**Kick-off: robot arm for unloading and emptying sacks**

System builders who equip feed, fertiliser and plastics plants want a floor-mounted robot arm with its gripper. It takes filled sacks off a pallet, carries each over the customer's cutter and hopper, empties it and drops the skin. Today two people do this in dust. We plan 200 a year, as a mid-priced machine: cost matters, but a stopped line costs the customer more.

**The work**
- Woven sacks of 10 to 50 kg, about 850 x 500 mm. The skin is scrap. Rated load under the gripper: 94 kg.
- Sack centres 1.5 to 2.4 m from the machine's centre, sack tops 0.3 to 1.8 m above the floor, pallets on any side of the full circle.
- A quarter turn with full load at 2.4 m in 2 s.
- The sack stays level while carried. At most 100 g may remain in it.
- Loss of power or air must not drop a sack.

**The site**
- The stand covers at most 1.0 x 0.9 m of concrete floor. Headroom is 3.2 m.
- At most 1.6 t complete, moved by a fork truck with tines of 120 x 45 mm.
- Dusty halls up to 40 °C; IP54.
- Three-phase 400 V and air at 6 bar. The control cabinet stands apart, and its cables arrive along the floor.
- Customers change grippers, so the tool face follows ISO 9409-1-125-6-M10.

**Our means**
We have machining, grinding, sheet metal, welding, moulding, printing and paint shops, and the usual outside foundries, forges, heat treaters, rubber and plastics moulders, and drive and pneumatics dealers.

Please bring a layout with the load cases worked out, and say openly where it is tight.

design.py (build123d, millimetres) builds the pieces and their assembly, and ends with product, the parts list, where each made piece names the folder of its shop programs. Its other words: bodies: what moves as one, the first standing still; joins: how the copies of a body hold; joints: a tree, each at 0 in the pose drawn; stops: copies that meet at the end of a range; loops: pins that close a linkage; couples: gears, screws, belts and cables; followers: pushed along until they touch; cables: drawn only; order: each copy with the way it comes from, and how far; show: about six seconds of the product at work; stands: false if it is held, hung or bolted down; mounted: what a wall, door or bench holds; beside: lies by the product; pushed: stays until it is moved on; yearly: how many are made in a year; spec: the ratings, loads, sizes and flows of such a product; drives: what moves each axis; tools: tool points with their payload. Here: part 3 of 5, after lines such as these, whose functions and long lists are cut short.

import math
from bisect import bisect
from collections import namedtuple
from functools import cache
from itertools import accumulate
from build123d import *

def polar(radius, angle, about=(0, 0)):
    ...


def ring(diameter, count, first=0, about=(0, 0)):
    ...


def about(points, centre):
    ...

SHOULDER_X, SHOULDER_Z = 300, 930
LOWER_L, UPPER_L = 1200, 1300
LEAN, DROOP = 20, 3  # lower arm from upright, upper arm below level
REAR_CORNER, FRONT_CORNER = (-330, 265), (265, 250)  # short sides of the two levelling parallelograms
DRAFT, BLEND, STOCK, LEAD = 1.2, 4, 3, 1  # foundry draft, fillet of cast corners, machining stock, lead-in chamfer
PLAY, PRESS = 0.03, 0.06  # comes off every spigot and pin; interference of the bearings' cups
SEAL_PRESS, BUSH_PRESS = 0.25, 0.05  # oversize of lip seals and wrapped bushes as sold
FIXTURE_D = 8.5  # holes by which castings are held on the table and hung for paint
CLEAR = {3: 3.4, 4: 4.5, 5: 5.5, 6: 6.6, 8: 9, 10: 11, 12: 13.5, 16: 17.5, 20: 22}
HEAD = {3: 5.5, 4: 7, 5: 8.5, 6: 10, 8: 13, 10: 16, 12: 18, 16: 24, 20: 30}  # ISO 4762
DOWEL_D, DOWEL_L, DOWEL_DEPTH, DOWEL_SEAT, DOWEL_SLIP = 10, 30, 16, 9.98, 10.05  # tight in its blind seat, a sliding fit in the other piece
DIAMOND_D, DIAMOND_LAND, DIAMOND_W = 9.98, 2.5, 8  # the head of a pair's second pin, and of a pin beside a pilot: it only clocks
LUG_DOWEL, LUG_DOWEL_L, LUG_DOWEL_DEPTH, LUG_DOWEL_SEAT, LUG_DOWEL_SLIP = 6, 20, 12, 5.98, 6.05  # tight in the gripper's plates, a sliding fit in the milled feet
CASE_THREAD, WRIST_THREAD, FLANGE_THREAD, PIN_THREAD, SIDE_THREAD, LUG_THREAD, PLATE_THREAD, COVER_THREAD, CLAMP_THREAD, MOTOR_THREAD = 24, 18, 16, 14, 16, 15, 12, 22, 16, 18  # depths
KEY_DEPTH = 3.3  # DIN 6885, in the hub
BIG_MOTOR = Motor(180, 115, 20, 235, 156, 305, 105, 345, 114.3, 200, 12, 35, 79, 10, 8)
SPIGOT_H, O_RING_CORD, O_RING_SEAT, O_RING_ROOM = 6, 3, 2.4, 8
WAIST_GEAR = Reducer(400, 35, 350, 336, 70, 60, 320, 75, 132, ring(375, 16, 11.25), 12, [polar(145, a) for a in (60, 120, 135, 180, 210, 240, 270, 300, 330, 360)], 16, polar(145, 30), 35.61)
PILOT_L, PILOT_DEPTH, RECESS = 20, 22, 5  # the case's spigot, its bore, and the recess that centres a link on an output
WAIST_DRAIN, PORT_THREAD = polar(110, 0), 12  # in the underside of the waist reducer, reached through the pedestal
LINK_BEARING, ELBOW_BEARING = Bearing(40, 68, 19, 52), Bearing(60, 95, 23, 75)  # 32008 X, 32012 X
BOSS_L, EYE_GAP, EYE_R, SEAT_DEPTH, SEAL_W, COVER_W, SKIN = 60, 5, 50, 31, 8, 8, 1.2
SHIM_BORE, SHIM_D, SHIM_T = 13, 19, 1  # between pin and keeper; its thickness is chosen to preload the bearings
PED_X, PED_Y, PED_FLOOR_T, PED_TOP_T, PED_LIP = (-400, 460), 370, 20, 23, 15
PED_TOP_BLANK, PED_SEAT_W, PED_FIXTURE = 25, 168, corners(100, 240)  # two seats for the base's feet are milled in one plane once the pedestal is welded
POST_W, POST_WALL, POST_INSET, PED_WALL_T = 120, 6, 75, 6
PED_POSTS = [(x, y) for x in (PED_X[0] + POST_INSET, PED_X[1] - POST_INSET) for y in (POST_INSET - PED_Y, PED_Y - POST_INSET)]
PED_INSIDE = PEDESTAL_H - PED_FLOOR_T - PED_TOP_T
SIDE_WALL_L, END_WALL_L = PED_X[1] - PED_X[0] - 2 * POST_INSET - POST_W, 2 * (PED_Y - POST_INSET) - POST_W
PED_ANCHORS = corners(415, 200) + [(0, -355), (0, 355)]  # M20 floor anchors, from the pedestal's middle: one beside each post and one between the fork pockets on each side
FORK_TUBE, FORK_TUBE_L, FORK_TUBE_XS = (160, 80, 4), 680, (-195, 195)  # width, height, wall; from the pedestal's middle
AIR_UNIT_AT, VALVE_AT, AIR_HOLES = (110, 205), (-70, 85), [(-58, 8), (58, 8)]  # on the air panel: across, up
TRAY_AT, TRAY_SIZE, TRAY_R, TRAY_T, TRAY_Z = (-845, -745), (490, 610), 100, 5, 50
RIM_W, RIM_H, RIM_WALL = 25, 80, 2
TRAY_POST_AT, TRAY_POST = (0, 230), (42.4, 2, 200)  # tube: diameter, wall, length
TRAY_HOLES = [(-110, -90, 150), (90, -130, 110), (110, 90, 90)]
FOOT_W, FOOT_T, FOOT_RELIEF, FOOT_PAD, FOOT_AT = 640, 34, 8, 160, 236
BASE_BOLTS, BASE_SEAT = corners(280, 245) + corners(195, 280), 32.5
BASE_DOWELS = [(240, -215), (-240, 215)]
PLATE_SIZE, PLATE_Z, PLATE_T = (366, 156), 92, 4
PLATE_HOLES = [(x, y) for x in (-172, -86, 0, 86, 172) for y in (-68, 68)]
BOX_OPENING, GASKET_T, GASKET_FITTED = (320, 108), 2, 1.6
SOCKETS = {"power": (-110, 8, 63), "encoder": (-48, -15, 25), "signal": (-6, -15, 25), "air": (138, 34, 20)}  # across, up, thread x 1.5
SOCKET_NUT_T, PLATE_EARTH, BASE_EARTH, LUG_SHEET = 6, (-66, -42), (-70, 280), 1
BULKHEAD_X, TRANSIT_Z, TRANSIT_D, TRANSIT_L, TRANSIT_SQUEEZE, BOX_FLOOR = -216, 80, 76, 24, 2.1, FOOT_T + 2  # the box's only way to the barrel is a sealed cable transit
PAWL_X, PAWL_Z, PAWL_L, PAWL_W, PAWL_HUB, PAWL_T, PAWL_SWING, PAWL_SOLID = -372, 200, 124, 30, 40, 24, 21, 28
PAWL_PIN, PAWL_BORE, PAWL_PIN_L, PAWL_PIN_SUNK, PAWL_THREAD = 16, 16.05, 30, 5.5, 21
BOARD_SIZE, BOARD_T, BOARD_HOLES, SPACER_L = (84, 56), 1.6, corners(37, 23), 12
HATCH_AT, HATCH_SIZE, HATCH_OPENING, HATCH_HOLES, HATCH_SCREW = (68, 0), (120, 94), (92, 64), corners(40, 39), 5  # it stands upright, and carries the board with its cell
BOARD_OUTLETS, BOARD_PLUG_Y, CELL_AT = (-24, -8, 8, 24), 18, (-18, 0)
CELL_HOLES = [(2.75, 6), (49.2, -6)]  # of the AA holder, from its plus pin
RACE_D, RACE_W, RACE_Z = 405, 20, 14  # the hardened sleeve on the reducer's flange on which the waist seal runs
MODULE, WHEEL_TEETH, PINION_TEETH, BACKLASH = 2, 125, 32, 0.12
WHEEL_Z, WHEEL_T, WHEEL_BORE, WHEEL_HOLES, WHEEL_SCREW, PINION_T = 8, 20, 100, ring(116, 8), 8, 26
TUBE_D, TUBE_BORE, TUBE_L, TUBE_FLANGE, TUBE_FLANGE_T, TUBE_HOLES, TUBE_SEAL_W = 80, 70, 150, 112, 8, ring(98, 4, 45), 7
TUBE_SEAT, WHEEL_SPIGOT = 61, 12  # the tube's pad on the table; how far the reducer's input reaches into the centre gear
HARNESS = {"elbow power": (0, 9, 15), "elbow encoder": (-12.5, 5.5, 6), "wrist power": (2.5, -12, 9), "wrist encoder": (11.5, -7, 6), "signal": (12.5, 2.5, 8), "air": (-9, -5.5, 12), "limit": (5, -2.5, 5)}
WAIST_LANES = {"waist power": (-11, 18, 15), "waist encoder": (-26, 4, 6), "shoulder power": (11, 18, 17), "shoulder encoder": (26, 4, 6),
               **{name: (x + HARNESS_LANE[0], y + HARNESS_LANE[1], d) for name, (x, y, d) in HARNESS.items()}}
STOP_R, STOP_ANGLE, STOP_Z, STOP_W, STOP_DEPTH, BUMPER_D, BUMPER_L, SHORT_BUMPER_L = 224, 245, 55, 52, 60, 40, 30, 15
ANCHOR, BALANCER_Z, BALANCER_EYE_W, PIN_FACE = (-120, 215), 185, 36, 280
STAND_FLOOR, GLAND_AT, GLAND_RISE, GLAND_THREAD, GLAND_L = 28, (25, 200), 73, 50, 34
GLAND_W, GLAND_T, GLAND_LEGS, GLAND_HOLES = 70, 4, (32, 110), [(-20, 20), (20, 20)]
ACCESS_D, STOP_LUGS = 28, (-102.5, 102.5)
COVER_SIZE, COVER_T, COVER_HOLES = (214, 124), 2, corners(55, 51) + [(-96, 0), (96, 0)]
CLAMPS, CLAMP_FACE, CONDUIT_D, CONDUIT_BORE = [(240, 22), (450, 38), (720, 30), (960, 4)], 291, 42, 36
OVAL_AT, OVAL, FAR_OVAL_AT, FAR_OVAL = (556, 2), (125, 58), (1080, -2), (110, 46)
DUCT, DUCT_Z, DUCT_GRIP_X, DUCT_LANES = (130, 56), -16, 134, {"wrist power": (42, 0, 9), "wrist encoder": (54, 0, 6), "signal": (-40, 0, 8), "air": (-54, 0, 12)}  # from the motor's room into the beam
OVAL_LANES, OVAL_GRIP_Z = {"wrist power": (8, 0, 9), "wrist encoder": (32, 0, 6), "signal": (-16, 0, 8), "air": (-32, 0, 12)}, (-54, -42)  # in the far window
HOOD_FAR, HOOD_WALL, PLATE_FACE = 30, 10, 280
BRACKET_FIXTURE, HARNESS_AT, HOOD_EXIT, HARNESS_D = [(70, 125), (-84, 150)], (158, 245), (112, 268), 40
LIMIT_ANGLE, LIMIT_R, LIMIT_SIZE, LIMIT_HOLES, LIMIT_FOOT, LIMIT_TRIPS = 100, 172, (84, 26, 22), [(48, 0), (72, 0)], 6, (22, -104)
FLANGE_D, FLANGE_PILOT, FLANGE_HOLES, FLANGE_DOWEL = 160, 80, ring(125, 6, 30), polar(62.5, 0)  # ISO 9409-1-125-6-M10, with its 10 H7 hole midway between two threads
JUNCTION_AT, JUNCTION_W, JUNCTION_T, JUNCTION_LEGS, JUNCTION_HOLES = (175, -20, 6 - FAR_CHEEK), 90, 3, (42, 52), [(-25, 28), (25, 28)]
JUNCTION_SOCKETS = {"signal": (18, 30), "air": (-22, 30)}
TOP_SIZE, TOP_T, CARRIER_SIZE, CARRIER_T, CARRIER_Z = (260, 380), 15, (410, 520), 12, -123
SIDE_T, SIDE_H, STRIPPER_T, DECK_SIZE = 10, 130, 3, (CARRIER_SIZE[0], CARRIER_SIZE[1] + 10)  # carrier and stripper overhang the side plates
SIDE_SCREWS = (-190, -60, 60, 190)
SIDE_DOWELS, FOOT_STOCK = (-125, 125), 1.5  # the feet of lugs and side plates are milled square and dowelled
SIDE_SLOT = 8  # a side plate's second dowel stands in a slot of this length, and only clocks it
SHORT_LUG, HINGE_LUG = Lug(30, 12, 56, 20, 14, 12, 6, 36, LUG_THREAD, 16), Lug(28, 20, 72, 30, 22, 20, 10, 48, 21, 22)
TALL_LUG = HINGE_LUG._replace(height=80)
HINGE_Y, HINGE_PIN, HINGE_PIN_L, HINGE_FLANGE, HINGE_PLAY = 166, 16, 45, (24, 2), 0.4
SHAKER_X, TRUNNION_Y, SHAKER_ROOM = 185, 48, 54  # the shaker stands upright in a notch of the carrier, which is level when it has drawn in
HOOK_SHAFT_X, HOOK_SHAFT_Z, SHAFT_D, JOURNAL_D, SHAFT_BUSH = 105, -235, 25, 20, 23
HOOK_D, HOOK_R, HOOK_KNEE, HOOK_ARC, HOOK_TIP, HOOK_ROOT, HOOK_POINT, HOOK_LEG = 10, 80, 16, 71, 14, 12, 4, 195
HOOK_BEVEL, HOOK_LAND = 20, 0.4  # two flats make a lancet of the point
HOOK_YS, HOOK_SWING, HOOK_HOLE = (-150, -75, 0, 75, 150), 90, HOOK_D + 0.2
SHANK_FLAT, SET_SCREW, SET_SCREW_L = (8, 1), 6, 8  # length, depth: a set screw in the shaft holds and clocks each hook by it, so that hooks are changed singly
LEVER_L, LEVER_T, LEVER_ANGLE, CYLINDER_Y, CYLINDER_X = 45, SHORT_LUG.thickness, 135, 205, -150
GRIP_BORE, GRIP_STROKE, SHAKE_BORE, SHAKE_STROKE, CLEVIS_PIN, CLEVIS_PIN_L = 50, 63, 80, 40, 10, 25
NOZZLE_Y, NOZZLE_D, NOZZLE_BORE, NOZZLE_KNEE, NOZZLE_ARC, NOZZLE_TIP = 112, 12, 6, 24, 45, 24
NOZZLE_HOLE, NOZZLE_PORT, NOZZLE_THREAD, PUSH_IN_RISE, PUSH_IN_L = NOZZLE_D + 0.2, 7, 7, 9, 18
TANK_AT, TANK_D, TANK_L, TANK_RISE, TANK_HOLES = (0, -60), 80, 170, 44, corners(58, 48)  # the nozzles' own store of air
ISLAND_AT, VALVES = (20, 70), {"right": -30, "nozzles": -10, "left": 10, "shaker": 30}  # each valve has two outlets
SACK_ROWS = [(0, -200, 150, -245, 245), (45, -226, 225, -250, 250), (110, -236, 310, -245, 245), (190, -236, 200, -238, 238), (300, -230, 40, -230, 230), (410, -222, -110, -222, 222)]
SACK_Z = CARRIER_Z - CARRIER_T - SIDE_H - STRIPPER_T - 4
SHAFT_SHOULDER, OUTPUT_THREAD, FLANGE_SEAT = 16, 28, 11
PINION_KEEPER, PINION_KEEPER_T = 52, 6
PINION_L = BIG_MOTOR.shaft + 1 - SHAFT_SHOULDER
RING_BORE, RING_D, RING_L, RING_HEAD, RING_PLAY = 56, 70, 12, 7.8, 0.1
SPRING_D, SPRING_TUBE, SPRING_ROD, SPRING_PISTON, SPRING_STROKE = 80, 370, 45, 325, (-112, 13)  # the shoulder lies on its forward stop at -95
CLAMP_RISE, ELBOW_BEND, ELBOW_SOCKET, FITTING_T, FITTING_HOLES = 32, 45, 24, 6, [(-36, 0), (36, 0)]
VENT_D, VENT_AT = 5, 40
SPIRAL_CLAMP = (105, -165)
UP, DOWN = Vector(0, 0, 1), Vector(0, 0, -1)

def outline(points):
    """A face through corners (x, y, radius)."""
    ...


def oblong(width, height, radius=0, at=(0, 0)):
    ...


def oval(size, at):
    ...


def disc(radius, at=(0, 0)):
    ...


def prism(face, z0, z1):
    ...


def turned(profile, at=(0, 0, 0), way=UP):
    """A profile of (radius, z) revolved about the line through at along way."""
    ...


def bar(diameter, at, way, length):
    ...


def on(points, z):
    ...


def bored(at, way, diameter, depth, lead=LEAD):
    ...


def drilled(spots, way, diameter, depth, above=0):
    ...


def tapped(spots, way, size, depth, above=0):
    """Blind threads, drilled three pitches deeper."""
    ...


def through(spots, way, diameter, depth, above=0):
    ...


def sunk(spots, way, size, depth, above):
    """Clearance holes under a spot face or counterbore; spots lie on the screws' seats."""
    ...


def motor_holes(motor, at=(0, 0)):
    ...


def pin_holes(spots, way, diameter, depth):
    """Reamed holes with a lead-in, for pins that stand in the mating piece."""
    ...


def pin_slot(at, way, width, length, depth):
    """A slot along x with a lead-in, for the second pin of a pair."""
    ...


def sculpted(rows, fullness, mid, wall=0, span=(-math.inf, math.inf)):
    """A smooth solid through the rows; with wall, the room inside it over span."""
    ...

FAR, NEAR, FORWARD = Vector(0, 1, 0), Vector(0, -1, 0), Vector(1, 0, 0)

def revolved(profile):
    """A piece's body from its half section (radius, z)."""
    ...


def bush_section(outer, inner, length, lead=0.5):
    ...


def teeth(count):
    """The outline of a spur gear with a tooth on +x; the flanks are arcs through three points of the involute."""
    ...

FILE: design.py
def make_centre_gear():
    with BuildPart() as gear:
        extrude(teeth(WHEEL_TEETH), WHEEL_T, dir=UP)
        add([bored((0, 0, 0), UP, WHEEL_BORE, WHEEL_T), bored((0, 0, WHEEL_T), DOWN, WHEEL_BORE, TUBE_SEAL_W), *through(on(WHEEL_HOLES, 0), UP, CLEAR[WHEEL_SCREW], WHEEL_T)], mode=Mode.SUBTRACT)
    return gear.part


def keyway(motor, z0, z1):
    """DIN 6885 hub keyway."""
    return prism(oblong(motor.shaft_d / 2 + KEY_DEPTH, motor.key, 0, ((motor.shaft_d / 2 + KEY_DEPTH) / 2, 0)), z0, z1)


PINION_HUB = [(PINION_KEEPER / 2, PINION_T), (PINION_KEEPER / 2, PINION_L - LEAD), (PINION_KEEPER / 2 - LEAD, PINION_L)]


def make_pinion():
    with BuildPart() as pinion:
        extrude(teeth(PINION_TEETH), PINION_T, dir=UP)
        add(revolved([(0, PINION_T), *PINION_HUB, (0, PINION_L)]))
        add([bored((0, 0, PINION_L), DOWN, BIG_MOTOR.shaft_d, PINION_L), keyway(BIG_MOTOR, 0, PINION_L)], mode=Mode.SUBTRACT)
    return pinion.part


SHAFT_HALF = CARRIER_SIZE[1] / 2 - SIDE_T - 1.8
SHAFT_END = [(JOURNAL_D / 2 - 0.03 - LEAD, SHAFT_HALF + 11), (JOURNAL_D / 2 - 0.03, SHAFT_HALF + 11 - LEAD), (JOURNAL_D / 2 - 0.03, SHAFT_HALF), (SHAFT_D / 2, SHAFT_HALF)]
SHANKS = [*((z, HOOK_HOLE) for z in HOOK_YS), (NOZZLE_Y, NOZZLE_HOLE)]


def make_hook_shaft():
    with BuildPart() as shaft:
        add(revolved([(0, SHAFT_END[0][1]), *SHAFT_END, *((r, -z) for r, z in SHAFT_END[::-1]), (0, -SHAFT_END[0][1])]))
        for z, hole in SHANKS:
            add([bar(hole, (SHAFT_D / 2, 0, z), -FORWARD, SHAFT_D), bar(SET_SCREW, (0, 0, z), NEAR, SHAFT_D / 2)], mode=Mode.SUBTRACT)
    return shaft.part


# ---- Bent and sawn pieces
def knee(radius):
    """Where a bend of this radius leaves the leg, and how far it turns to run into the circle about the shaft."""
    x = math.sqrt((HOOK_R - radius) ** 2 - radius ** 2)
    return x, 90 + math.degrees(math.atan2(radius, x))


def shank_flat(diameter):
    return prism(oblong(SHANK_FLAT[0], 2 * SHANK_FLAT[1], 0, (0, -diameter / 2)), -diameter, diameter)


KNEE_X, KNEE_TURN = knee(HOOK_KNEE)
ARC_END = KNEE_TURN - 90 + HOOK_ARC
TIP_WAY = Vector(*polar(1, ARC_END + 90))
HOOK_END = Vector(*polar(HOOK_R, ARC_END)) + TIP_WAY * HOOK_TIP


def bevel_line(way):
    """A flat of the point as seen along y, from ahead of the point back to where it has left the rod."""
    return [HOOK_END + Vector(x, 0, way * (HOOK_LAND / 2 + x * math.tan(math.radians(HOOK_BEVEL)))) for x in (-2, 2 * HOOK_D)]


def make_hook():
    """Out from the shaft along x, then on a circle about it; pointed."""
    with BuildPart() as hook:
        with BuildLine() as path:
            Line((HOOK_POINT - HOOK_ROOT, 0), (KNEE_X, 0))
            CenterArc((KNEE_X, HOOK_KNEE), HOOK_KNEE, -90, KNEE_TURN)
            CenterArc((0, 0), HOOK_R, KNEE_TURN - 90, HOOK_ARC)
        with BuildSketch(Plane.YZ.offset(HOOK_POINT - HOOK_ROOT)):
            Circle(HOOK_D / 2)
        sweep(path=path.line)
        point = lambda length: [(0, 0), (HOOK_D / 2, 0), *([(HOOK_D / 2, length - HOOK_POINT)] if length > HOOK_POINT else []), (HOOK_D / 2 - HOOK_POINT, length), (0, length)]
        add([turned(point(HOOK_TIP), (*polar(HOOK_R, ARC_END), 0), TIP_WAY), turned(point(HOOK_POINT), (HOOK_POINT - HOOK_ROOT, 0, 0), -FORWARD)])
        for a, b in (bevel_line(1), bevel_line(-1)):
            add(Plane.XZ * prism(outline([(a.X, a.Z), (b.X, b.Z), (a.X, b.Z)]), -HOOK_R - HOOK_D, HOOK_D - HOOK_R), mode=Mode.SUBTRACT)
        add(shank_flat(HOOK_D), mode=Mode.SUBTRACT)
    return hook.part


NOZZLE_KNEE_X, NOZZLE_TURN = knee(NOZZLE_KNEE)
NOZZLE_END = Rot(0, 0, NOZZLE_TURN - 90 + NOZZLE_ARC) * Pos(HOOK_R, NOZZLE_TIP)  # y runs along the tip, x away from the shaft
NOZZLE_POINT = (NOZZLE_END * Pos(HOOK_LAND - NOZZLE_D / 2, 0)).position  # the bevel runs back from here along x, 20 degrees off the tip


def make_nozzle():
    """A thick tube, bent like a hook and cut to a point; its mouth faces down into the sack."""
    with BuildPart() as nozzle:
        with BuildLine() as path:
            Line((-SHAFT_D / 2, 0), (NOZZLE_KNEE_X, 0))
            CenterArc((NOZZLE_KNEE_X, NOZZLE_KNEE), NOZZLE_KNEE, -90, NOZZLE_TURN)
            arc = CenterArc((0, 0), HOOK_R, NOZZLE_TURN - 90, NOZZLE_ARC)
            Line(arc @ 1, NOZZLE_END.position)
        with BuildSketch(Plane.YZ.offset(-SHAFT_D / 2)):
            Circle(NOZZLE_D / 2)
            Circle(NOZZLE_BORE / 2, mode=Mode.SUBTRACT)
        sweep(path=path.line)
        add(prism(oblong(2 * HOOK_R, 2 * NOZZLE_D, 0, (0, NOZZLE_POINT.Y + NOZZLE_D)), -NOZZLE_D, NOZZLE_D), mode=Mode.SUBTRACT)
        add([shank_flat(NOZZLE_D), bar(NOZZLE_PORT, (-SHAFT_D / 2, 0, 0), FORWARD, NOZZLE_THREAD)], mode=Mode.SUBTRACT)
    return nozzle.part


RIM_A, RIM_B = (size / 2 - RIM_W / 2 for size in TRAY_SIZE)


def make_tray_rim():
    """Half of the tray's rim, of rectangular tube."""
    with BuildPart() as rim:
        with BuildLine() as path:
            FilletPolyline((RIM_A, 0), (RIM_A, RIM_B), (-RIM_A, RIM_B), (-RIM_A, 0), radius=TRAY_R)
        with BuildSketch(Plane((RIM_A, 0, 0), x_dir=(1, 0, 0), z_dir=FAR)):
            RectangleRounded(RIM_W, RIM_H, 2 * RIM_WALL)
            RectangleRounded(RIM_W - 2 * RIM_WALL, RIM_H - 2 * RIM_WALL, RIM_WALL, mode=Mode.SUBTRACT)
        sweep(path=path.line)
        add(bar(VENT_D, (RIM_A - RIM_W / 2, VENT_AT, 0), FORWARD, RIM_WALL), mode=Mode.SUBTRACT)
    return rim.part


def make_tray_post():
    d, wall, length = TRAY_POST
    with BuildPart() as post:
        with BuildSketch():
            Circle(d / 2)
            Circle(d / 2 - wall, mode=Mode.SUBTRACT)
        extrude(amount=length)
    return post.part


def make_fork_tube():
    width, height, wall = FORK_TUBE
    with BuildPart() as tube:
        with BuildSketch():
            RectangleRounded(width, height, 2 * wall)
            RectangleRounded(width - 2 * wall, height - 2 * wall, wall, mode=Mode.SUBTRACT)
        extrude(amount=FORK_TUBE_L / 2, both=True)
    return tube.part


def make_pedestal_post():
    with BuildPart() as post:
        with BuildSketch():
            RectangleRounded(POST_W, POST_W, 2 * POST_WALL)
            RectangleRounded(POST_W - 2 * POST_WALL, POST_W - 2 * POST_WALL, POST_WALL, mode=Mode.SUBTRACT)
        extrude(amount=PED_INSIDE)
    return post.part


# ---- Laser-cut pieces: a flat with its cut holes, from z = 0 up, and what is drilled afterwards
def pierced(face, *holes):
    """A flat less holes, each (points, diameter) or a face."""
    cuts = [cut for hole in holes for cut in ([disc(hole[1] / 2, at) for at in hole[0]] if isinstance(hole, tuple) else [hole])]
    return face.cut(*cuts).face() if cuts else face


def plate(flat, thickness, *drilling):
    with BuildPart() as piece:
        extrude(flat, thickness, dir=UP)
        for holes in drilling:
            add(holes, mode=Mode.SUBTRACT)
    return piece.part


PED_MIDDLE = (sum(PED_X) / 2, 0)

def floor_plate_flat():
    return pierced(oblong(PED_X[1] - PED_X[0] + 2 * PED_LIP, 2 * (PED_Y + PED_LIP), 20, PED_MIDDLE), (about(PED_ANCHORS, PED_MIDDLE), CLEAR[20]), (PED_POSTS, 30), oblong(440, 380, 60, (60, 0)))


def make_floor_plate():
    return plate(floor_plate_flat(), PED_FLOOR_T)


def top_plate_flat():
    return pierced(oblong(PED_X[1] - PED_X[0], 2 * PED_Y, 20, PED_MIDDLE), ([(0, 0)], 340))


def make_top_plate():
    seats = [prism(oblong(PED_SEAT_W, 2 * PED_Y, 0, (way * FOOT_AT, 0)), PED_TOP_T, PED_TOP_BLANK) for way in (1, -1)]
    return plate(top_plate_flat(), PED_TOP_BLANK, through(on(PED_FIXTURE, 0), UP, FIXTURE_D, PED_TOP_BLANK), seats, through(on(BASE_BOLTS, 0), UP, 20, PED_TOP_T),
                 drilled(on(BASE_DOWELS, PED_TOP_T), DOWN, DOWEL_SEAT, DOWEL_DEPTH))


def side_wall_flat():
    width, height, wall = FORK_TUBE
    return pierced(oblong(SIDE_WALL_L, PED_INSIDE), *(oblong(width, 2 * height, 2 * wall, (x, -PED_INSIDE / 2)) for x in FORK_TUBE_XS))


def make_side_wall():
    return plate(side_wall_flat(), PED_WALL_T)


def end_wall_flat():
    return pierced(oblong(END_WALL_L, PED_INSIDE), oblong(300, 170, 50))


def make_end_wall():
    return plate(end_wall_flat(), PED_WALL_T)


PANEL_SEATS = [(-across, up - PED_FLOOR_T - PED_INSIDE / 2) for across, up in (AIR_UNIT_AT, VALVE_AT)]
PANEL_HOLES = [hole for at in PANEL_SEATS for hole in about(AIR_HOLES, at)]


def air_panel_flat():
    return pierced(oblong(END_WALL_L, PED_INSIDE), oblong(210, 90, 20, (90, 62)))


def make_air_panel():
    return plate(air_panel_flat(), PED_WALL_T, through(on(PANEL_HOLES, 0), UP, 6, PED_WALL_T))


def tray_pan_flat():
    return pierced(oblong(2 * RIM_A - RIM_W, 2 * RIM_B - RIM_W, TRAY_R - RIM_W / 2), ([TRAY_POST_AT], TRAY_POST[0] - 2 * TRAY_POST[1]), *(([(x, y)], d) for x, y, d in TRAY_HOLES))


def make_tray_pan():
    return plate(tray_pan_flat(), TRAY_T)


HATCH_ON_PLATE = Pos(*HATCH_AT) * Rot(0, 0, 90)


def connector_plate_flat():
    return pierced(oblong(*PLATE_SIZE, 8), ([*PLATE_HOLES, PLATE_EARTH], CLEAR[6]), *(([(x, y)], d + 0.5) for x, y, d in SOCKETS.values()), HATCH_ON_PLATE * oblong(*HATCH_OPENING, 6))


def hatch_threads(z):
    return [(HATCH_ON_PLATE * Pos(x, y, z)).position for x, y in HATCH_HOLES]


def make_connector_plate():
    return plate(connector_plate_flat(), PLATE_T, through(hatch_threads(0), UP, HATCH_SCREW, PLATE_T))


def battery_hatch_flat():
    return pierced(oblong(*HATCH_SIZE, 8), (HATCH_HOLES, CLEAR[HATCH_SCREW]))


def make_battery_hatch():
    return plate(battery_hatch_flat(), PLATE_T, through(on(BOARD_HOLES, 0), UP, 3, PLATE_T))


def hatch_gasket_flat():
    return pierced(battery_hatch_flat(), oblong(*HATCH_OPENING, 6))


def make_hatch_gasket():
    return plate(hatch_gasket_flat(), GASKET_T)


def box_gasket_flat():
    return pierced(oblong(*PLATE_SIZE, 8), (PLATE_HOLES, CLEAR[6]), oblong(*BOX_OPENING, 12))


def make_box_gasket():
    return plate(box_gasket_flat(), GASKET_T)


Angle = namedtuple("Angle", "width thickness foot leg holes sockets")  # sockets: across, up, thread
JUNCTION_ANGLE = Angle(JUNCTION_W, JUNCTION_T, *JUNCTION_LEGS, JUNCTION_HOLES, [(x, z, SOCKETS[name][2]) for name, (x, z) in JUNCTION_SOCKETS.items()])
GLAND_ANGLE = Angle(GLAND_W, GLAND_T, *GLAND_LEGS, GLAND_HOLES, [(0, GLAND_RISE, GLAND_THREAD)])


def bent_angle(angle):
    """Bent on a radius of its thickness; the leg with the sockets stands up along z, at y < 0."""
    width, t, foot, leg, holes, sockets = angle
    with BuildPart() as bracket:
        extrude(Plane.YZ * outline([(foot, 0), (foot, t), (-t, t, t), (-t, leg), (-2 * t, leg), (-2 * t, 0, 2 * t)]), width / 2, both=True)
        add(through(on(holes, 0), UP, CLEAR[6], t), mode=Mode.SUBTRACT)
        add([bar(d + 0.5, (x, -t, z), NEAR, t) for x, z, d in sockets], mode=Mode.SUBTRACT)
    return bracket.part


def make_junction_bracket():
    return bent_angle(JUNCTION_ANGLE)


def make_gland_bracket():
    return bent_angle(GLAND_ANGLE)


def arm_cover_flat():
    return pierced(oval(COVER_SIZE, (0, 0)), (COVER_HOLES, CLEAR[6]))


def make_arm_cover():
    return plate(arm_cover_flat(), COVER_T)


def lug_holes(lug, seats):
    return [(x + way * lug.pitch / 2, y) for x, y in seats for way in (-1, 1)]


def lug_dowels(lug, seats):
    return [(x + way * lug.dowels / 2, y) for x, y in seats for way in (-1, 1)]


HINGE_SPLIT = HINGE_LUG.thickness / 2 + HINGE_FLANGE[1] + HINGE_PLAY / 2
TOP_HINGE_LUGS, CARRIER_HINGE_LUGS = ([(0, way * (HINGE_Y + split)) for way in (1, -1)] for split in (-HINGE_SPLIT, HINGE_SPLIT))
ROD_LUGS, TRUNNION_LUGS = [(SHAKER_X, 0)], [(SHAKER_X, way * (TRUNNION_Y + HINGE_SPLIT)) for way in (1, -1)]
ANCHOR_LUGS = [(way * CYLINDER_X, way * CYLINDER_Y) for way in (1, -1)]
SIDE_HOLES, SIDE_PINS = ([(x, way * (CARRIER_SIZE[1] - SIDE_T) / 2) for x in row for way in (1, -1)] for row in (SIDE_SCREWS, SIDE_DOWELS))
TOP_LUG_HOLES, CARRIER_LUG_HOLES, ANCHOR_HOLES = lug_holes(HINGE_LUG, TOP_HINGE_LUGS + ROD_LUGS), lug_holes(HINGE_LUG, CARRIER_HINGE_LUGS + TRUNNION_LUGS), lug_holes(SHORT_LUG, ANCHOR_LUGS)
TOP_PINS, CARRIER_PINS = lug_dowels(HINGE_LUG, TOP_HINGE_LUGS + ROD_LUGS), lug_dowels(HINGE_LUG, CARRIER_HINGE_LUGS + TRUNNION_LUGS) + lug_dowels(SHORT_LUG, ANCHOR_LUGS) + SIDE_PINS
ISLAND_HOLES, TANK_SCREWS = about([(-52, 0), (52, 0)], ISLAND_AT), about(TANK_HOLES, TANK_AT)
TAIL_X = SHAKER_X + HINGE_LUG.width / 2 + 3  # both plates reach out over the shaker's lugs


def both_sides(half):
    """An outline that is symmetric about the x axis, from its corners at y > 0."""
    return outline([*half, *((x, -y, r) for x, y, r in half[::-1])])


def gripper_plate_flat():
    x, y = TOP_SIZE[0] / 2, TOP_SIZE[1] / 2
    face = both_sides([(TAIL_X, 26, 8), (x, 80, 20), (x, y, 15), (-x, y, 15)])
    return pierced(face, (FLANGE_HOLES, CLEAR[10]), ([(0, 0)], RING_D - 2), *(oblong(54, 100, 15, (-87, way * 120)) for way in (1, -1)))


def make_gripper_plate():
    return plate(gripper_plate_flat(), TOP_T, bored((0, 0, TOP_T), DOWN, RING_D, TOP_T), through(on([FLANGE_DOWEL], 0), UP, DOWEL_SEAT, TOP_T), through(on(TOP_LUG_HOLES, 0), UP, CLEAR[10], TOP_T),
                 through(on([SPIRAL_CLAMP], 0), UP, 8, TOP_T), through(on(TOP_PINS, 0), UP, LUG_DOWEL_SEAT, TOP_T))


def carrier_flat():
    x, y, ear = DECK_SIZE[0] / 2, DECK_SIZE[1] / 2, TRUNNION_Y + HINGE_FLANGE[1]
    face = both_sides([(SHAKER_X - SHAKER_ROOM, ear, 40), (TAIL_X, ear, 2), (TAIL_X, ear + 34, 10), (x, ear + 70, 20), (x, y, 6), (-x, y, 6)])
    return pierced(face, oblong(110, 300, 25, (-125, 0)), oblong(80, 130, 20, (0, -45)))


def make_carrier():
    return plate(carrier_flat(), CARRIER_T, through(on(SIDE_HOLES + ANCHOR_HOLES, 0), UP, CLEAR[6], CARRIER_T), through(on(CARRIER_LUG_HOLES, 0), UP, CLEAR[10], CARRIER_T),
                 through(on(ISLAND_HOLES + TANK_SCREWS, 0), UP, 6, CARRIER_T), through(on(CARRIER_PINS, 0), UP, LUG_DOWEL_SEAT, CARRIER_T))


SHAFT_SEATS = [(way * HOOK_SHAFT_X, HOOK_SHAFT_Z - (CARRIER_Z - CARRIER_T - SIDE_H)) for way in (1, -1)]
SIDE_HOLE_AT, SIDE_SLOT_AT = ((x, SIDE_H, SIDE_T / 2) for x in SIDE_DOWELS)


def side_plate_flat(stock=0):
    return pierced(oblong(CARRIER_SIZE[0], SIDE_H + 2 * stock, 0, (0, SIDE_H / 2)), oblong(CARRIER_SIZE[0] - 60, 50, 6, (0, 79)))


def make_side_plate():
    edges = [tapped([(x, y, SIDE_T / 2) for x in SIDE_SCREWS], way, 6, SIDE_THREAD) for y, way in ((0, FAR), (SIDE_H, NEAR))]
    return plate(side_plate_flat(), SIDE_T, through(on(SHAFT_SEATS, 0), UP, SHAFT_BUSH, SIDE_T), *edges, pin_holes([SIDE_HOLE_AT], NEAR, LUG_DOWEL_SLIP, LUG_DOWEL_DEPTH),
                 pin_slot(SIDE_SLOT_AT, NEAR, LUG_DOWEL_SLIP, SIDE_SLOT, LUG_DOWEL_DEPTH))


def stripper_flat():
    slots = [oblong(52, 16, 7, (way * 36, -way * z)) for z, _ in SHANKS for way in (1, -1)]
    return pierced(oblong(*DECK_SIZE, 6), (SIDE_HOLES, CLEAR[6]), *slots)


def make_stripper():
    return plate(stripper_flat(), STRIPPER_T)


def lug_flat(lug, stock=0):
    half, top = lug.width / 2, lug.height + lug.nose
    return outline([(-half, -stock), (half, -stock), (half, lug.shoulder, 6), (lug.nose - 2, top, 10), (2 - lug.nose, top, 10), (-half, lug.shoulder, 6)])


def lug_foot(lug, holes):
    return [(x, 0, lug.thickness / 2) for x, _ in holes(lug, [(0, 0)])]


def drilled_lug(lug):
    return plate(lug_flat(lug), lug.thickness, bar(lug.bush, (0, lug.height, 0), UP, lug.thickness), tapped(lug_foot(lug, lug_holes), FAR, lug.screw, lug.thread),
                 pin_holes(lug_foot(lug, lug_dowels), FAR, LUG_DOWEL_SLIP, LUG_DOWEL_DEPTH))


def make_short_lug():
    return drilled_lug(SHORT_LUG)


def make_hinge_lug():
    return drilled_lug(HINGE_LUG)


def make_tall_lug():
    return drilled_lug(TALL_LUG)


def lever_flat():
    return pierced(outline([(-22, -23, 20), (LEVER_L + 13, -12, 11), (LEVER_L + 13, 12, 11), (-22, 23, 20)]), ([(0, 0)], SHAFT_D + 0.3))


def make_lever():
    return plate(lever_flat(), LEVER_T, bar(SHORT_LUG.bush, (LEVER_L, 0, 0), UP, LEVER_T))


def stop_pawl_flat():
    hub, half = PAWL_HUB / 2, PAWL_W / 2
    return both_sides([(PAWL_L + half, half, half - 1), (PAWL_HUB, half, hub), (hub, hub, hub), (-hub, hub, hub - 1)])


def make_stop_pawl():
    return plate(stop_pawl_flat(), PAWL_T, bar(PAWL_BORE, (0, 0, 0), UP, PAWL_T))


def board_flat():
    return pierced(oblong(*BOARD_SIZE, 3), (BOARD_HOLES, 3.2), (about(CELL_HOLES, CELL_AT), 2.6))


def make_battery_board():
    """The encoders' backup board, bare."""
    return plate(board_flat(), BOARD_T)


# ---- Bought parts
def hexagon(across, z0, z1):
    return prism(outline(ring(across / math.cos(math.pi / 6), 6)), z0, z1)


@cache
def screw(name):
    """By its standard's name; the head bears on z = 0 and the shank points down."""
    kind, size = name.split(" M")
    d, length = (int(v) for v in size.split("x"))
    shank = [(0, -length), (d / 2 - 0.5, -length), (d / 2, 0.5 - length)]
    top, socket = {"ISO4762": (d, 0.8 * d), "ISO7380": (0.55 * d, 0.66 * d), "ISO10642": (0, 0.62 * d)}[kind]
    head = {"ISO4762": [(d / 2, 0), (HEAD[d] / 2, 0), (HEAD[d] / 2, 0.9 * d), (HEAD[d] / 2 - 0.1 * d, d)],
            "ISO7380": [(d / 2, 0), (0.875 * d, 0), (0.875 * d, 0.08 * d), (0.7 * d, 0.35 * d), (0.42 * d, 0.55 * d)],
            "ISO10642": [(d / 2, -0.62 * d), (1.12 * d, 0)]}[kind]
    with BuildPart() as piece:
        add(revolved([*shank, *head, (0, top)]))
        add(hexagon(socket, top - 0.45 * d, top), mode=Mode.SUBTRACT)
    return piece.part


def nut(d, across, height):
    with BuildPart() as piece:
        add(hexagon(across, 0, height))
        Cylinder(d / 2, 3 * height, mode=Mode.SUBTRACT)
    return piece.part


def make_set_screw():
    """ISO 4026, down from its top face."""
    r = SET_SCREW / 2
    with BuildPart() as piece:
        add(revolved([(0, -SET_SCREW_L), (r - 1, -SET_SCREW_L), (r, 1 - SET_SCREW_L), (r, 0), (0, 0)]))
        add(hexagon(r, -r, 0), mode=Mode.SUBTRACT)
    return piece.part


def dowel(d, length):
    r, lead = d / 2, d / 10
    return revolved([(0, 0), (r - lead, 0), (r, lead), (r, length - lead), (r - lead, length), (0, length)])


def make_diamond_pin():
    """A round shank, ground to m6 like a dowel, and a head that bears only along y."""
    r, head, half = DOWEL_D / 2, DIAMOND_D / 2, DOWEL_L / 2
    with BuildPart() as pin:
        add(revolved([(0, 0), (r - 1, 0), (r, 1), (r, half), (head, half), (head, DOWEL_L - 3), (head - 1, DOWEL_L), (0, DOWEL_L)]))
        add([prism(outline([(way * DIAMOND_LAND / 2, r), (way * DIAMOND_W / 2, 0), (way * DIAMOND_LAND / 2, -r), (way * DOWEL_D, -r), (way * DOWEL_D, r)]), half, DOWEL_L) for way in (1, -1)], mode=Mode.SUBTRACT)
    return pin.part


def make_wear_sleeve():
    return revolved(bush_section(RACE_D, WAIST_GEAR.d - 0.1, RACE_W, LEAD))


def raceway(bearing):
    """Radius of the cup's cone at its back and its front, and the cup's width."""
    return bearing.d / 2 - 0.075 * bearing.d, bearing.d / 2 - 0.03 * bearing.d, 0.76 * bearing.width


def cup(bearing):
    back, front, width = raceway(bearing)
    return revolved([(back, 0), (bearing.d / 2, 0), (bearing.d / 2, width), (front, width)])


def cone(bearing):
    """The inner ring with its rollers."""
    back, front, width = raceway(bearing)
    return revolved([(bearing.bore / 2, 0), (back - 0.05, 0), (front - 0.05, width), (bearing.collar / 2 + 1, width + 1), (bearing.collar / 2 + 1, bearing.width), (bearing.bore / 2, bearing.width)])


def lip_seal(shaft, outer, width):
    """Its back is z = 0; lip and open side face +z, toward the grease."""
    r, o = shaft / 2, (outer + SEAL_PRESS) / 2
    return revolved([(r, width / 2), (r + 2, 0), (o, 0), (o, width), (o - SKIN, width), (o - SKIN, 2), (r + 3.5, 2), (r + 2.5, width - 1), (r, width - 2)])


def make_shim():
    return plate(pierced(disc(SHIM_D / 2), disc(SHIM_BORE / 2)), SHIM_T)


def make_end_cover():
    r = (LINK_BEARING.d + SEAL_PRESS) / 2
    return revolved([(0, COVER_W - SKIN), (r - SKIN, COVER_W - SKIN), (r - SKIN, 0), (r, 0), (r, COVER_W), (0, COVER_W)])


def o_ring(spigot):
    with BuildPart() as seal:
        Torus((int(spigot) + O_RING_CORD) / 2, O_RING_CORD / 2)
    return seal.part


def plain_bush(bore, outer, length, flange=0, flange_t=1.5):
    r = (outer + BUSH_PRESS) / 2
    return revolved([(bore / 2, length), (r, length), (r, 0), *([(flange / 2, 0), (flange / 2, -flange_t), (bore / 2, -flange_t)] if flange else [(bore / 2, 0)])])


def rotor_r(motor):
    return 0.27 * motor.side


def stator(motor):
    """Flange, spigot, wound stator and bearing shields; the shaft points along +z from the flange's face."""
    relief = motor.bolts / 2 - HEAD[motor.screw] / 2 - 2
    with BuildPart() as piece:
        add(prism(oblong(motor.side, motor.side) & disc(motor.corner), -motor.flange, 0))
        add(prism(oblong(motor.side - 6, motor.side - 6) & Rot(0, 0, 45) * oblong(2 * relief, 2 * relief), -motor.body, -motor.flange))
        add(bar(motor.spigot - PLAY, (0, 0, 0), UP, SPIGOT_H))
        add(through(on(motor_holes(motor), 0), DOWN, CLEAR[motor.screw], motor.flange), mode=Mode.SUBTRACT)
        add([bar(motor.shaft_d + 10.1, (0, 0, SPIGOT_H), DOWN, motor.body + SPIGOT_H), bar(2 * rotor_r(motor) + 2, (0, 0, -motor.flange - 8), DOWN, motor.body - motor.flange - 24)], mode=Mode.SUBTRACT)
    return piece.part


def rotor(motor):
    """Shaft with its key, magnet rotor, brake disc and encoder disc."""
    r, neck, brake = motor.shaft_d / 2 - 0.01, motor.shaft_d / 2 + 5, -motor.body - 14
    with BuildPart() as piece:
        add(revolved([(0, motor.shaft), (r - 1, motor.shaft), (r, motor.shaft - 1), (r, SHAFT_SHOULDER), (neck, SHAFT_SHOULDER), (neck, -motor.flange - 9), (rotor_r(motor), -motor.flange - 9), (rotor_r(motor), 17 - motor.body), (neck, 17 - motor.body),
                      (neck, brake), (motor.brake_d / 2 - 16, brake), (motor.brake_d / 2 - 16, brake - 6), (8, brake - 6), (8, -motor.brake - 10), (24, -motor.brake - 10), (24, -motor.brake - 12), (0, -motor.brake - 12)]))
        add(prism(oblong(6, motor.key - 0.04, 0, (r, 0)), SHAFT_SHOULDER + 8, motor.shaft - 4))
        add(tapped([(0, 0, motor.shaft)], DOWN, motor.end_screw, 22), mode=Mode.SUBTRACT)
    return piece.part


def power_plug(motor):
    return Vector(motor.brake_d / 2 + 38, 0, -(motor.body + motor.brake) / 2)


def encoder_plug(motor):
    return Vector(motor.encoder_d / 2 + 30, 0, -(motor.brake + motor.length) / 2)


def brake(motor):
    """Spring-applied brake in the rear housing, with the keyed plug for power and brake."""
    with BuildPart() as piece:
        add(bar(motor.brake_d, (0, 0, -motor.body), DOWN, motor.brake - motor.body))
        add(bar(0.2 * motor.side, power_plug(motor), -FORWARD, 44))
        add([bar(motor.shaft_d + 12, (0, 0, -motor.body), DOWN, 14), bar(motor.brake_d - 28, (0, 0, -motor.body - 13.7), DOWN, 6.6), bar(18, (0, 0, -motor.body), DOWN, motor.brake)], mode=Mode.SUBTRACT)
    return piece.part


def encoder(motor):
    r = motor.encoder_d / 2
    with BuildPart() as piece:
        add(revolved([(26, -motor.brake), (r, -motor.brake), (r, 8 - motor.length), (r - 8, -motor.length), (0, -motor.length), (0, -motor.brake - 14), (26, -motor.brake - 14)]))
        add(bar(22, encoder_plug(motor), -FORWARD, 34))
    return piece.part


def reducer_case(gear):
    r, spigot, inner = gear.d / 2, (gear.spigot - PLAY) / 2, gear.output_d / 2 + 0.3
    rear = min(inner, gear.rear_d / 2 - 8)
    with BuildPart() as piece:
        add(revolved([(rear, -gear.rear), (gear.rear_d / 2, -gear.rear), (gear.rear_d / 2, -PILOT_L), (spigot - LEAD, -PILOT_L), (spigot, LEAD - PILOT_L), (spigot, 0), (r, 0), (r, gear.flange - LEAD), (r - LEAD, gear.flange),
                      (spigot, gear.flange), (spigot, gear.front), (inner, gear.front), (inner, 0), *([(rear, 0)] if rear < inner else [])]))
        add(through(on(gear.case_holes, 0), UP, CLEAR[gear.case_screw], gear.flange), mode=Mode.SUBTRACT)
    return piece.part


def reducer_output(gear, *drains):
    """The carrier with cranks, cycloid discs and main bearings."""
    r, rear, bore = (gear.output_d - PLAY) / 2, min(gear.output_d / 2, gear.rear_d / 2 - 8.3) - PLAY, gear.bore / 2
    with BuildPart() as piece:
        add(revolved([(bore, -gear.rear), (rear, -gear.rear), (rear, 0.3), (r, 0.3), (r, gear.face - LEAD), (r - LEAD, gear.face), (bore, gear.face)]))
        add(tapped(on(gear.output_holes, gear.face), DOWN, gear.output_screw, OUTPUT_THREAD), mode=Mode.SUBTRACT)
        add(drilled(on([gear.dowel], gear.face), DOWN, DOWEL_SEAT, DOWEL_DEPTH) + tapped(on(drains, -gear.rear), UP, 10, PORT_THREAD), mode=Mode.SUBTRACT)
    return piece.part


def input_gear(motor, reach):
    """The reducer's input gear, in the motor's frame: keyed hub, stem, and a seat for the end screw."""
    hub, stem, end = (28, 19, motor.shaft + 10) if motor is BIG_MOTOR else (18, 10, motor.shaft + 10)
    with BuildPart() as piece:
        add(revolved([(0, SHAFT_SHOULDER), (hub, SHAFT_SHOULDER), (hub, end), (stem, end + 4), (stem, reach), (0, reach)]))
        add([bar(motor.shaft_d, (0, 0, 0), UP, motor.shaft + 1), keyway(motor, 0, motor.shaft)], mode=Mode.SUBTRACT)
        add(sunk([(0, 0, end)], DOWN, motor.end_screw, 10, reach), mode=Mode.SUBTRACT)
    return piece.part


def make_waist_input():
    """The hollow input shaft of the waist reducer; the centre gear sits on z = 0."""
    r, bore = WAIST_GEAR.bore / 2 - 0.3, TUBE_D / 2 + 2
    with BuildPart() as piece:
        add(revolved([(bore, WHEEL_SPIGOT), (WHEEL_BORE / 2 - 0.02, WHEEL_SPIGOT), (WHEEL_BORE / 2 - 0.02, 0), (r, 0), (r, -90), (bore, -90)]))
        add(tapped(on(WHEEL_HOLES, 0), DOWN, WHEEL_SCREW, 14), mode=Mode.SUBTRACT)
    return piece.part


def spring_eye(x):
    return prism(disc(38, (x, 0)) - disc(LINK_BEARING.bore / 2, (x, 0)), -BALANCER_EYE_W / 2, BALANCER_EYE_W / 2)


def make_spring_tube():
    """The gas spring's tube, along x from its eye."""
    with BuildPart() as piece:
        add(spring_eye(0))
        add(turned([(0, 30), (17, 30), (17, 48), (SPRING_D / 2, 62), (SPRING_D / 2, SPRING_TUBE - 4), (SPRING_D / 2 - 4, SPRING_TUBE), (SPRING_ROD / 2 + 0.05, SPRING_TUBE), (SPRING_ROD / 2 + 0.05, SPRING_TUBE - 40),
                    (32, SPRING_TUBE - 40), (32, 72), (0, 72)], way=FORWARD))
    return piece.part


def make_spring_rod():
    """The gas spring's rod and piston, along -x from its eye."""
    with BuildPart() as piece:
        add(spring_eye(0))
        add(turned([(0, 30), (17, 30), (17, 46), (SPRING_ROD / 2, 50), (SPRING_ROD / 2, SPRING_PISTON), (31.95, SPRING_PISTON), (31.95, SPRING_PISTON + 20), (0, SPRING_PISTON + 20)], way=-FORWARD))
    return piece.part


def clevis(way, pin=CLEVIS_PIN, pin_l=CLEVIS_PIN_L, inside=SHORT_LUG.thickness):
    """A fork about the z axis that reaches along way * x."""
    r, half = pin + 2, pin_l / 2 - 0.2
    ears = prism(outline([(-r * way, -r, r - 1), (40 * way, -r), (40 * way, r), (-r * way, r, r - 1)]), -half, half)
    return ears - prism(oblong(64, 40), -inside / 2 - 0.25, inside / 2 + 0.25) - bar(pin, (0, 0, -half), UP, pin_l)


def barrel(bore, stroke, length):
    """An air cylinder along x, closed to length between its pins. Its end lock stands on the rear cover, its check valve on the rod's port."""
    r, end = bore / 2, length - 44
    with BuildPart() as piece:
        add(clevis(1))
        add(turned([(0, 38), (r + 2, 38), (r + 2, end), (8.05, end), (8.05, end - 18), (r, end - 18), (r, end - 34 - stroke), (0, end - 34 - stroke)], way=FORWARD))
        add([bar(d, (x, 0, r - sunk), UP, high + sunk) for d, x, sunk, high in ((10, 50, 0, 10), (20, 72, 2, 16), (16, end - 9, 2, 10))])
    return piece.part


def piston_rod(bore, stroke, rod=16, **fork):
    with BuildPart() as piece:
        add(clevis(-1, **fork))
        add(turned([(0, 38), (rod / 2, 38), (rod / 2, 62 + stroke), (bore / 2 - 0.05, 62 + stroke), (bore / 2 - 0.05, 78 + stroke), (0, 78 + stroke)], way=-FORWARD))
    return piece.part


SHAKER_ROD, SHAKE_L = 20, -TOP_T - CARRIER_Z + CARRIER_T  # from the trunnions to the rod's pin, drawn in
SHAKER_PORTS = (SHAKE_L - SHAKE_STROKE - 86, SHAKE_L - 53)


def make_shaker_cylinder():
    """Along x, on trunnions along z; its ports face -y, its end lock +y."""
    r, end = SHAKE_BORE / 2, SHAKE_L - 44
    floor = end - 34 - SHAKE_STROKE
    with BuildPart() as piece:
        add([bar(SHAKE_BORE + 7, (floor - 16, 0, 0), FORWARD, end - floor + 16), bar(HINGE_FLANGE[0], (0, 0, -TRUNNION_Y), UP, 2 * TRUNNION_Y)])
        Cylinder((HINGE_PIN - PLAY) / 2, 2 * (TRUNNION_Y + HINGE_LUG.thickness))
        add([*(bar(10, (x, -r, 0), NEAR, 10) for x in SHAKER_PORTS), bar(22, (floor - 4, r, 0), FAR, 20)])
        add([bar(SHAKE_BORE, (floor, 0, 0), FORWARD, SHAKE_STROKE + 16), bar(SHAKER_ROD + 0.1, (floor, 0, 0), FORWARD, end - floor)], mode=Mode.SUBTRACT)
    return piece.part


def make_shaker_piston():
    return piston_rod(SHAKE_BORE, SHAKE_STROKE, SHAKER_ROD, pin=HINGE_PIN, pin_l=HINGE_PIN_L, inside=HINGE_LUG.thickness + 2 * HINGE_FLANGE[1])


SHOULDER_SCREWS = {10: (16, 7, 8, 13), 16: (24, 11, 12, 18)}  # ISO 7379: head, its height, thread, its length


def shoulder_screw(d, length):
    head, high, size, tail = SHOULDER_SCREWS[d]
    r, end = d / 2 - 0.02, -length - tail
    with BuildPart() as piece:
        add(revolved([(0, high), (head / 2 - 0.7, high), (head / 2, high - 0.7), (head / 2, 0), (r, 0), (r, -length), (size / 2, -length), (size / 2, end + 0.5), (size / 2 - 0.5, end), (0, end)]))
        add(hexagon(d / 2, high - 0.4 * d, high), mode=Mode.SUBTRACT)
    return piece.part


def studded(profile, thread, length):
    """A round part on z = 0 with a threaded stud below."""
    return revolved([(0, -length), (thread / 2, -length), (thread / 2, 0), *profile])


def make_bumper(length):
    return studded([(BUMPER_D / 2, 0), (BUMPER_D / 2, length - 6), (BUMPER_D / 2 - 4, length), (0, length)], 10, 14)


def make_access_plug():
    return revolved(bush_section(ACCESS_D + 0.6, 0, 8))


def cable_insert(face, lanes, thickness):
    """A slit rubber block that grips cables, squeezed into its hole."""
    return plate(pierced(face, *(([(x, y)], d) for x, y, d in lanes.values())), thickness)


def make_cable_holder():
    return cable_insert(disc(TUBE_BORE / 2 + 0.3), WAIST_LANES, 20)


def make_hood_insert():
    return cable_insert(disc(HARNESS_D / 2 + 0.3), HARNESS, HOOD_WALL)


def make_root_insert():
    return cable_insert(oblong(*(size + 0.6 for size in DUCT), 2), DUCT_LANES, 20)


def make_window_insert():
    return cable_insert(oval([size - 1.4 for size in FAR_OVAL], (0, 0)), OVAL_LANES, OVAL_GRIP_Z[1] - OVAL_GRIP_Z[0])


def make_cable_transit():
    return cable_insert(disc(TRANSIT_D / 2 + TRANSIT_SQUEEZE), WAIST_LANES, TRANSIT_L)


def make_cable_bush():
    r = TRAY_POST[0] / 2 - TRAY_POST[1] + 0.2
    return revolved([(r - 1.2, -5), (r, -5), (r, 0), (r + 2, 0), (r + 2, 2), (r - 1.2, 2)])


def make_grease_nipple():
    return studded([(7, 0), (7, 5), (2.5, 6), (2.5, 9), (3.3, 11), (2, 14), (0, 14)], 10, 8)


def make_relief_valve():
    return studded([(6.5, 0), (6.5, 6), (4, 7), (4, 10), (0, 10)], 10, 8)


def make_drain_plug():
    with BuildPart() as plug:
        add(revolved([(0, -8), (4.5, -8), (5, -7.5), (5, 0), (0, 0)]))
        add(hexagon(5, -4, 0), mode=Mode.SUBTRACT)
    return plug.part


def make_conduit_clamp():
    with BuildPart() as piece:
        add(studded([(16, 0), (16, 9), (0, 9)], 8, 12))
        add(bar(CONDUIT_D + 14, (-11, 0, CLAMP_RISE), FORWARD, 22))
        add(bar(CONDUIT_D + 2, (-20, 0, CLAMP_RISE), FORWARD, 40), mode=Mode.SUBTRACT)
    return piece.part


ELBOW_RISE = FITTING_T + ELBOW_BEND

def make_conduit_elbow():
    """A flanged, swept elbow that takes the conduit from below into the bracket."""
    mouth = (0, -ELBOW_BEND, ELBOW_RISE)
    bend = lambda d: Solid.revolve(Pos(0, 0, FITTING_T) * disc(d / 2), 90, Axis((0, -ELBOW_BEND, FITTING_T), FORWARD))
    with BuildPart() as piece:
        add([prism(pierced(oblong(88, 56, 26), (FITTING_HOLES, CLEAR[5])), 0, FITTING_T), bar(HARNESS_D - 0.4, (0, 0, 0), DOWN, 8)])
        add([bend(CONDUIT_D + 4), bar(CONDUIT_D + 10, mouth, NEAR, ELBOW_SOCKET)])
        add([bar(CONDUIT_BORE, (0, 0, FITTING_T), DOWN, FITTING_T + 8), bend(CONDUIT_BORE), bar(CONDUIT_BORE, mouth, NEAR, 2)], mode=Mode.SUBTRACT)
        add(bar(CONDUIT_D + 1, Vector(mouth) + NEAR * 2, NEAR, ELBOW_SOCKET), mode=Mode.SUBTRACT)
    return piece.part


def plug_length(thread):
    return thread + 25


def socket(thread):
    """A keyed panel socket with its plug on."""
    r = thread / 2
    return studded([(r + 4, 0), (r + 4, 5), (r + 1, 5), (r + 1, 10), (r + 4, 10), (r + 4, 10 + r), (r, 12 + r), (r, 2 * r + 12), (0.6 * r, plug_length(thread)), (0, plug_length(thread))], thread, 12)


def make_push_in_fitting():
    """A swivel elbow on a nozzle's root; its hose leaves along x."""
    with BuildPart() as piece:
        add([studded([(5.5, 0), (5.5, PUSH_IN_RISE + 6), (0, PUSH_IN_RISE + 6)], NOZZLE_PORT, NOZZLE_THREAD - 2), bar(10, (0, 0, PUSH_IN_RISE), FORWARD, PUSH_IN_L)])
        add([bar(4, (0, 0, PUSH_IN_RISE + 2.5), DOWN, 2 * PUSH_IN_RISE), bar(3.8, (0, 0, PUSH_IN_RISE), FORWARD, PUSH_IN_L)], mode=Mode.SUBTRACT)
    return piece.part


def make_conduit_gland():
    """Grips the conduit by its ribs; its rounded bore keeps the leads off the cut end."""
    r, bore = CONDUIT_D / 2, CONDUIT_BORE / 2
    return revolved([(bore + 3, -12), (GLAND_THREAD / 2, -12), (GLAND_THREAD / 2, 0), (r + 8, 0), (r + 8, 8), (r + 5, 8), (r + 5, GLAND_L), (r + 0.5, GLAND_L), (r + 0.5, 4), (bore, 4), (bore, -8)])


def make_limit_switch():
    """Its sensing face is x = 0."""
    length, width, height = LIMIT_SIZE
    with BuildPart() as piece:
        add(prism(oblong(length, width, 2, (length / 2, 0)), 0, height))
        add(sunk(on(LIMIT_HOLES, LIMIT_FOOT), DOWN, 5, LIMIT_FOOT, height), mode=Mode.SUBTRACT)
    return piece.part


def make_earth_lug():
    with BuildPart() as piece:
        add([prism(disc(6), 0, LUG_SHEET), prism(oblong(14, 6, 0, (7, 0)), 0, LUG_SHEET), bar(6, (10, 0, 3.5), FORWARD, 10)])
        add(bar(6.4, (0, 0, 0), UP, LUG_SHEET), mode=Mode.SUBTRACT)
    return piece.part


def make_board_spacer():
    with BuildPart() as piece:
        add([hexagon(5.5, 0, SPACER_L), bar(3, (0, 0, 0), DOWN, PLATE_T)])
        add(bar(3, (0, 0, SPACER_L), DOWN, 8), mode=Mode.SUBTRACT)
    return piece.part


def footed(holes, width, depth):
    """A 4 mm mounting foot with two holes for M6."""
    return prism(pierced(oblong(width, depth, 4), (holes, CLEAR[6])), 0, 4)


def make_air_unit():
    """Filter-regulator with gauge and pressure switch; y is up."""
    with BuildPart() as piece:
        add([footed(AIR_HOLES, 134, 40), prism(oblong(40, 40, 4), 4, 30), prism(oblong(100, 30, 6, (0, -22)), 30, 84)])
        add([bar(44, (-22, -36, 57), NEAR, 75), bar(36, (-22, -8, 57), FAR, 52), bar(30, (28, -36, 57), NEAR, 50), bar(42, (-22, -18, 82), UP, 16)])
    return piece.part


def make_dump_valve():
    """Soft-start and dump valve with its reservoir."""
    with BuildPart() as piece:
        add([footed(AIR_HOLES, 134, 40), prism(oblong(40, 40, 4), 4, 30), prism(oblong(40, 56, 6, (0, 4)), 28, 80)])
        add(turned([(0, -120), (14, -120), (24, -110), (24, 110), (14, 120), (0, 120)], (0, -36, 54), FORWARD))
    return piece.part


def make_valve_island():
    with BuildPart() as piece:
        add([footed([(x - ISLAND_AT[0], y - ISLAND_AT[1]) for x, y in ISLAND_HOLES], 124, 70), prism(oblong(84, 70, 3), 4, 26)])
        add([prism(oblong(17, 66, 2, (x, 0)), 26, 56) for x in VALVES.values()])
    return piece.part


def make_air_tank():
    """Along x on two saddles; inlet and outlet are at its -x end."""
    r, half, (saddle, ear) = TANK_D / 2, TANK_L / 2, TANK_HOLES[0]
    with BuildPart() as piece:
        add(turned([(0, -half), (r - 14, -half), (r, 10 - half), (r, half - 10), (r - 14, half), (0, half)], (0, 0, TANK_RISE), FORWARD))
        for x in (-saddle, saddle):
            add([Pos(x, 0) * footed([(0, -ear), (0, ear)], 16, 2 * ear + 16), prism(oblong(16, r, 0, (x, 0)), 4, TANK_RISE - r + 8)])
        add([bar(14, (-half, 0, TANK_RISE + up), -FORWARD, 10) for up in (-12, 12)])
    return piece.part


def make_sack():
    """A slit sack as it hangs on the hooks; x points down from its top."""
    with BuildPart() as sack:
        add(sculpted(SACK_ROWS, 5, 0))
        with Locations([(SACK_Z - HOOK_SHAFT_Z, -x, y) for x in (HOOK_SHAFT_X, -HOOK_SHAFT_X) for y in HOOK_YS]):
            Torus(HOOK_R, HOOK_D / 2 + 1.5, mode=Mode.SUBTRACT)
        with Locations([(SACK_Z - HOOK_SHAFT_Z, way * HOOK_SHAFT_X, way * NOZZLE_Y) for way in (1, -1)]):
            Torus(HOOK_R, NOZZLE_D / 2 + 4, mode=Mode.SUBTRACT)
    return sack.part


# ---- Where everything stands
FLIP = Rot(180, 0, 0)
SHOULDER = (SHOULDER_X, SHOULDER_Z)
ELBOW = polar(LOWER_L, 90 - LEAN, SHOULDER)
WRIST = polar(UPPER_L, -DROOP, ELBOW)
(LINK_FOOT, LINK_HEAD), (ROD_TAIL, ROD_NOSE) = about([SHOULDER, ELBOW], REAR_CORNER), about([ELBOW, WRIST], FRONT_CORNER)


def side(at, angle=0, z=0):
    """A side frame at the point (x, height) of the arm's plane."""
    return Plane.XZ.location * Pos(*at, z) * Rot(0, 0, angle)


def spread(frame, points, z=0, turn=Location()):
    return [frame * Pos(p[0], p[1], z) * turn for p in points]


def point(frame, *local):
    return list((frame * Pos(*local)).position)


def frame_at(origin, x, z):
    return Plane(origin, x_dir=x, z_dir=z).location


def aimed(a, b):
    return math.degrees(math.atan2(b[1] - a[1], b[0] - a[0]))
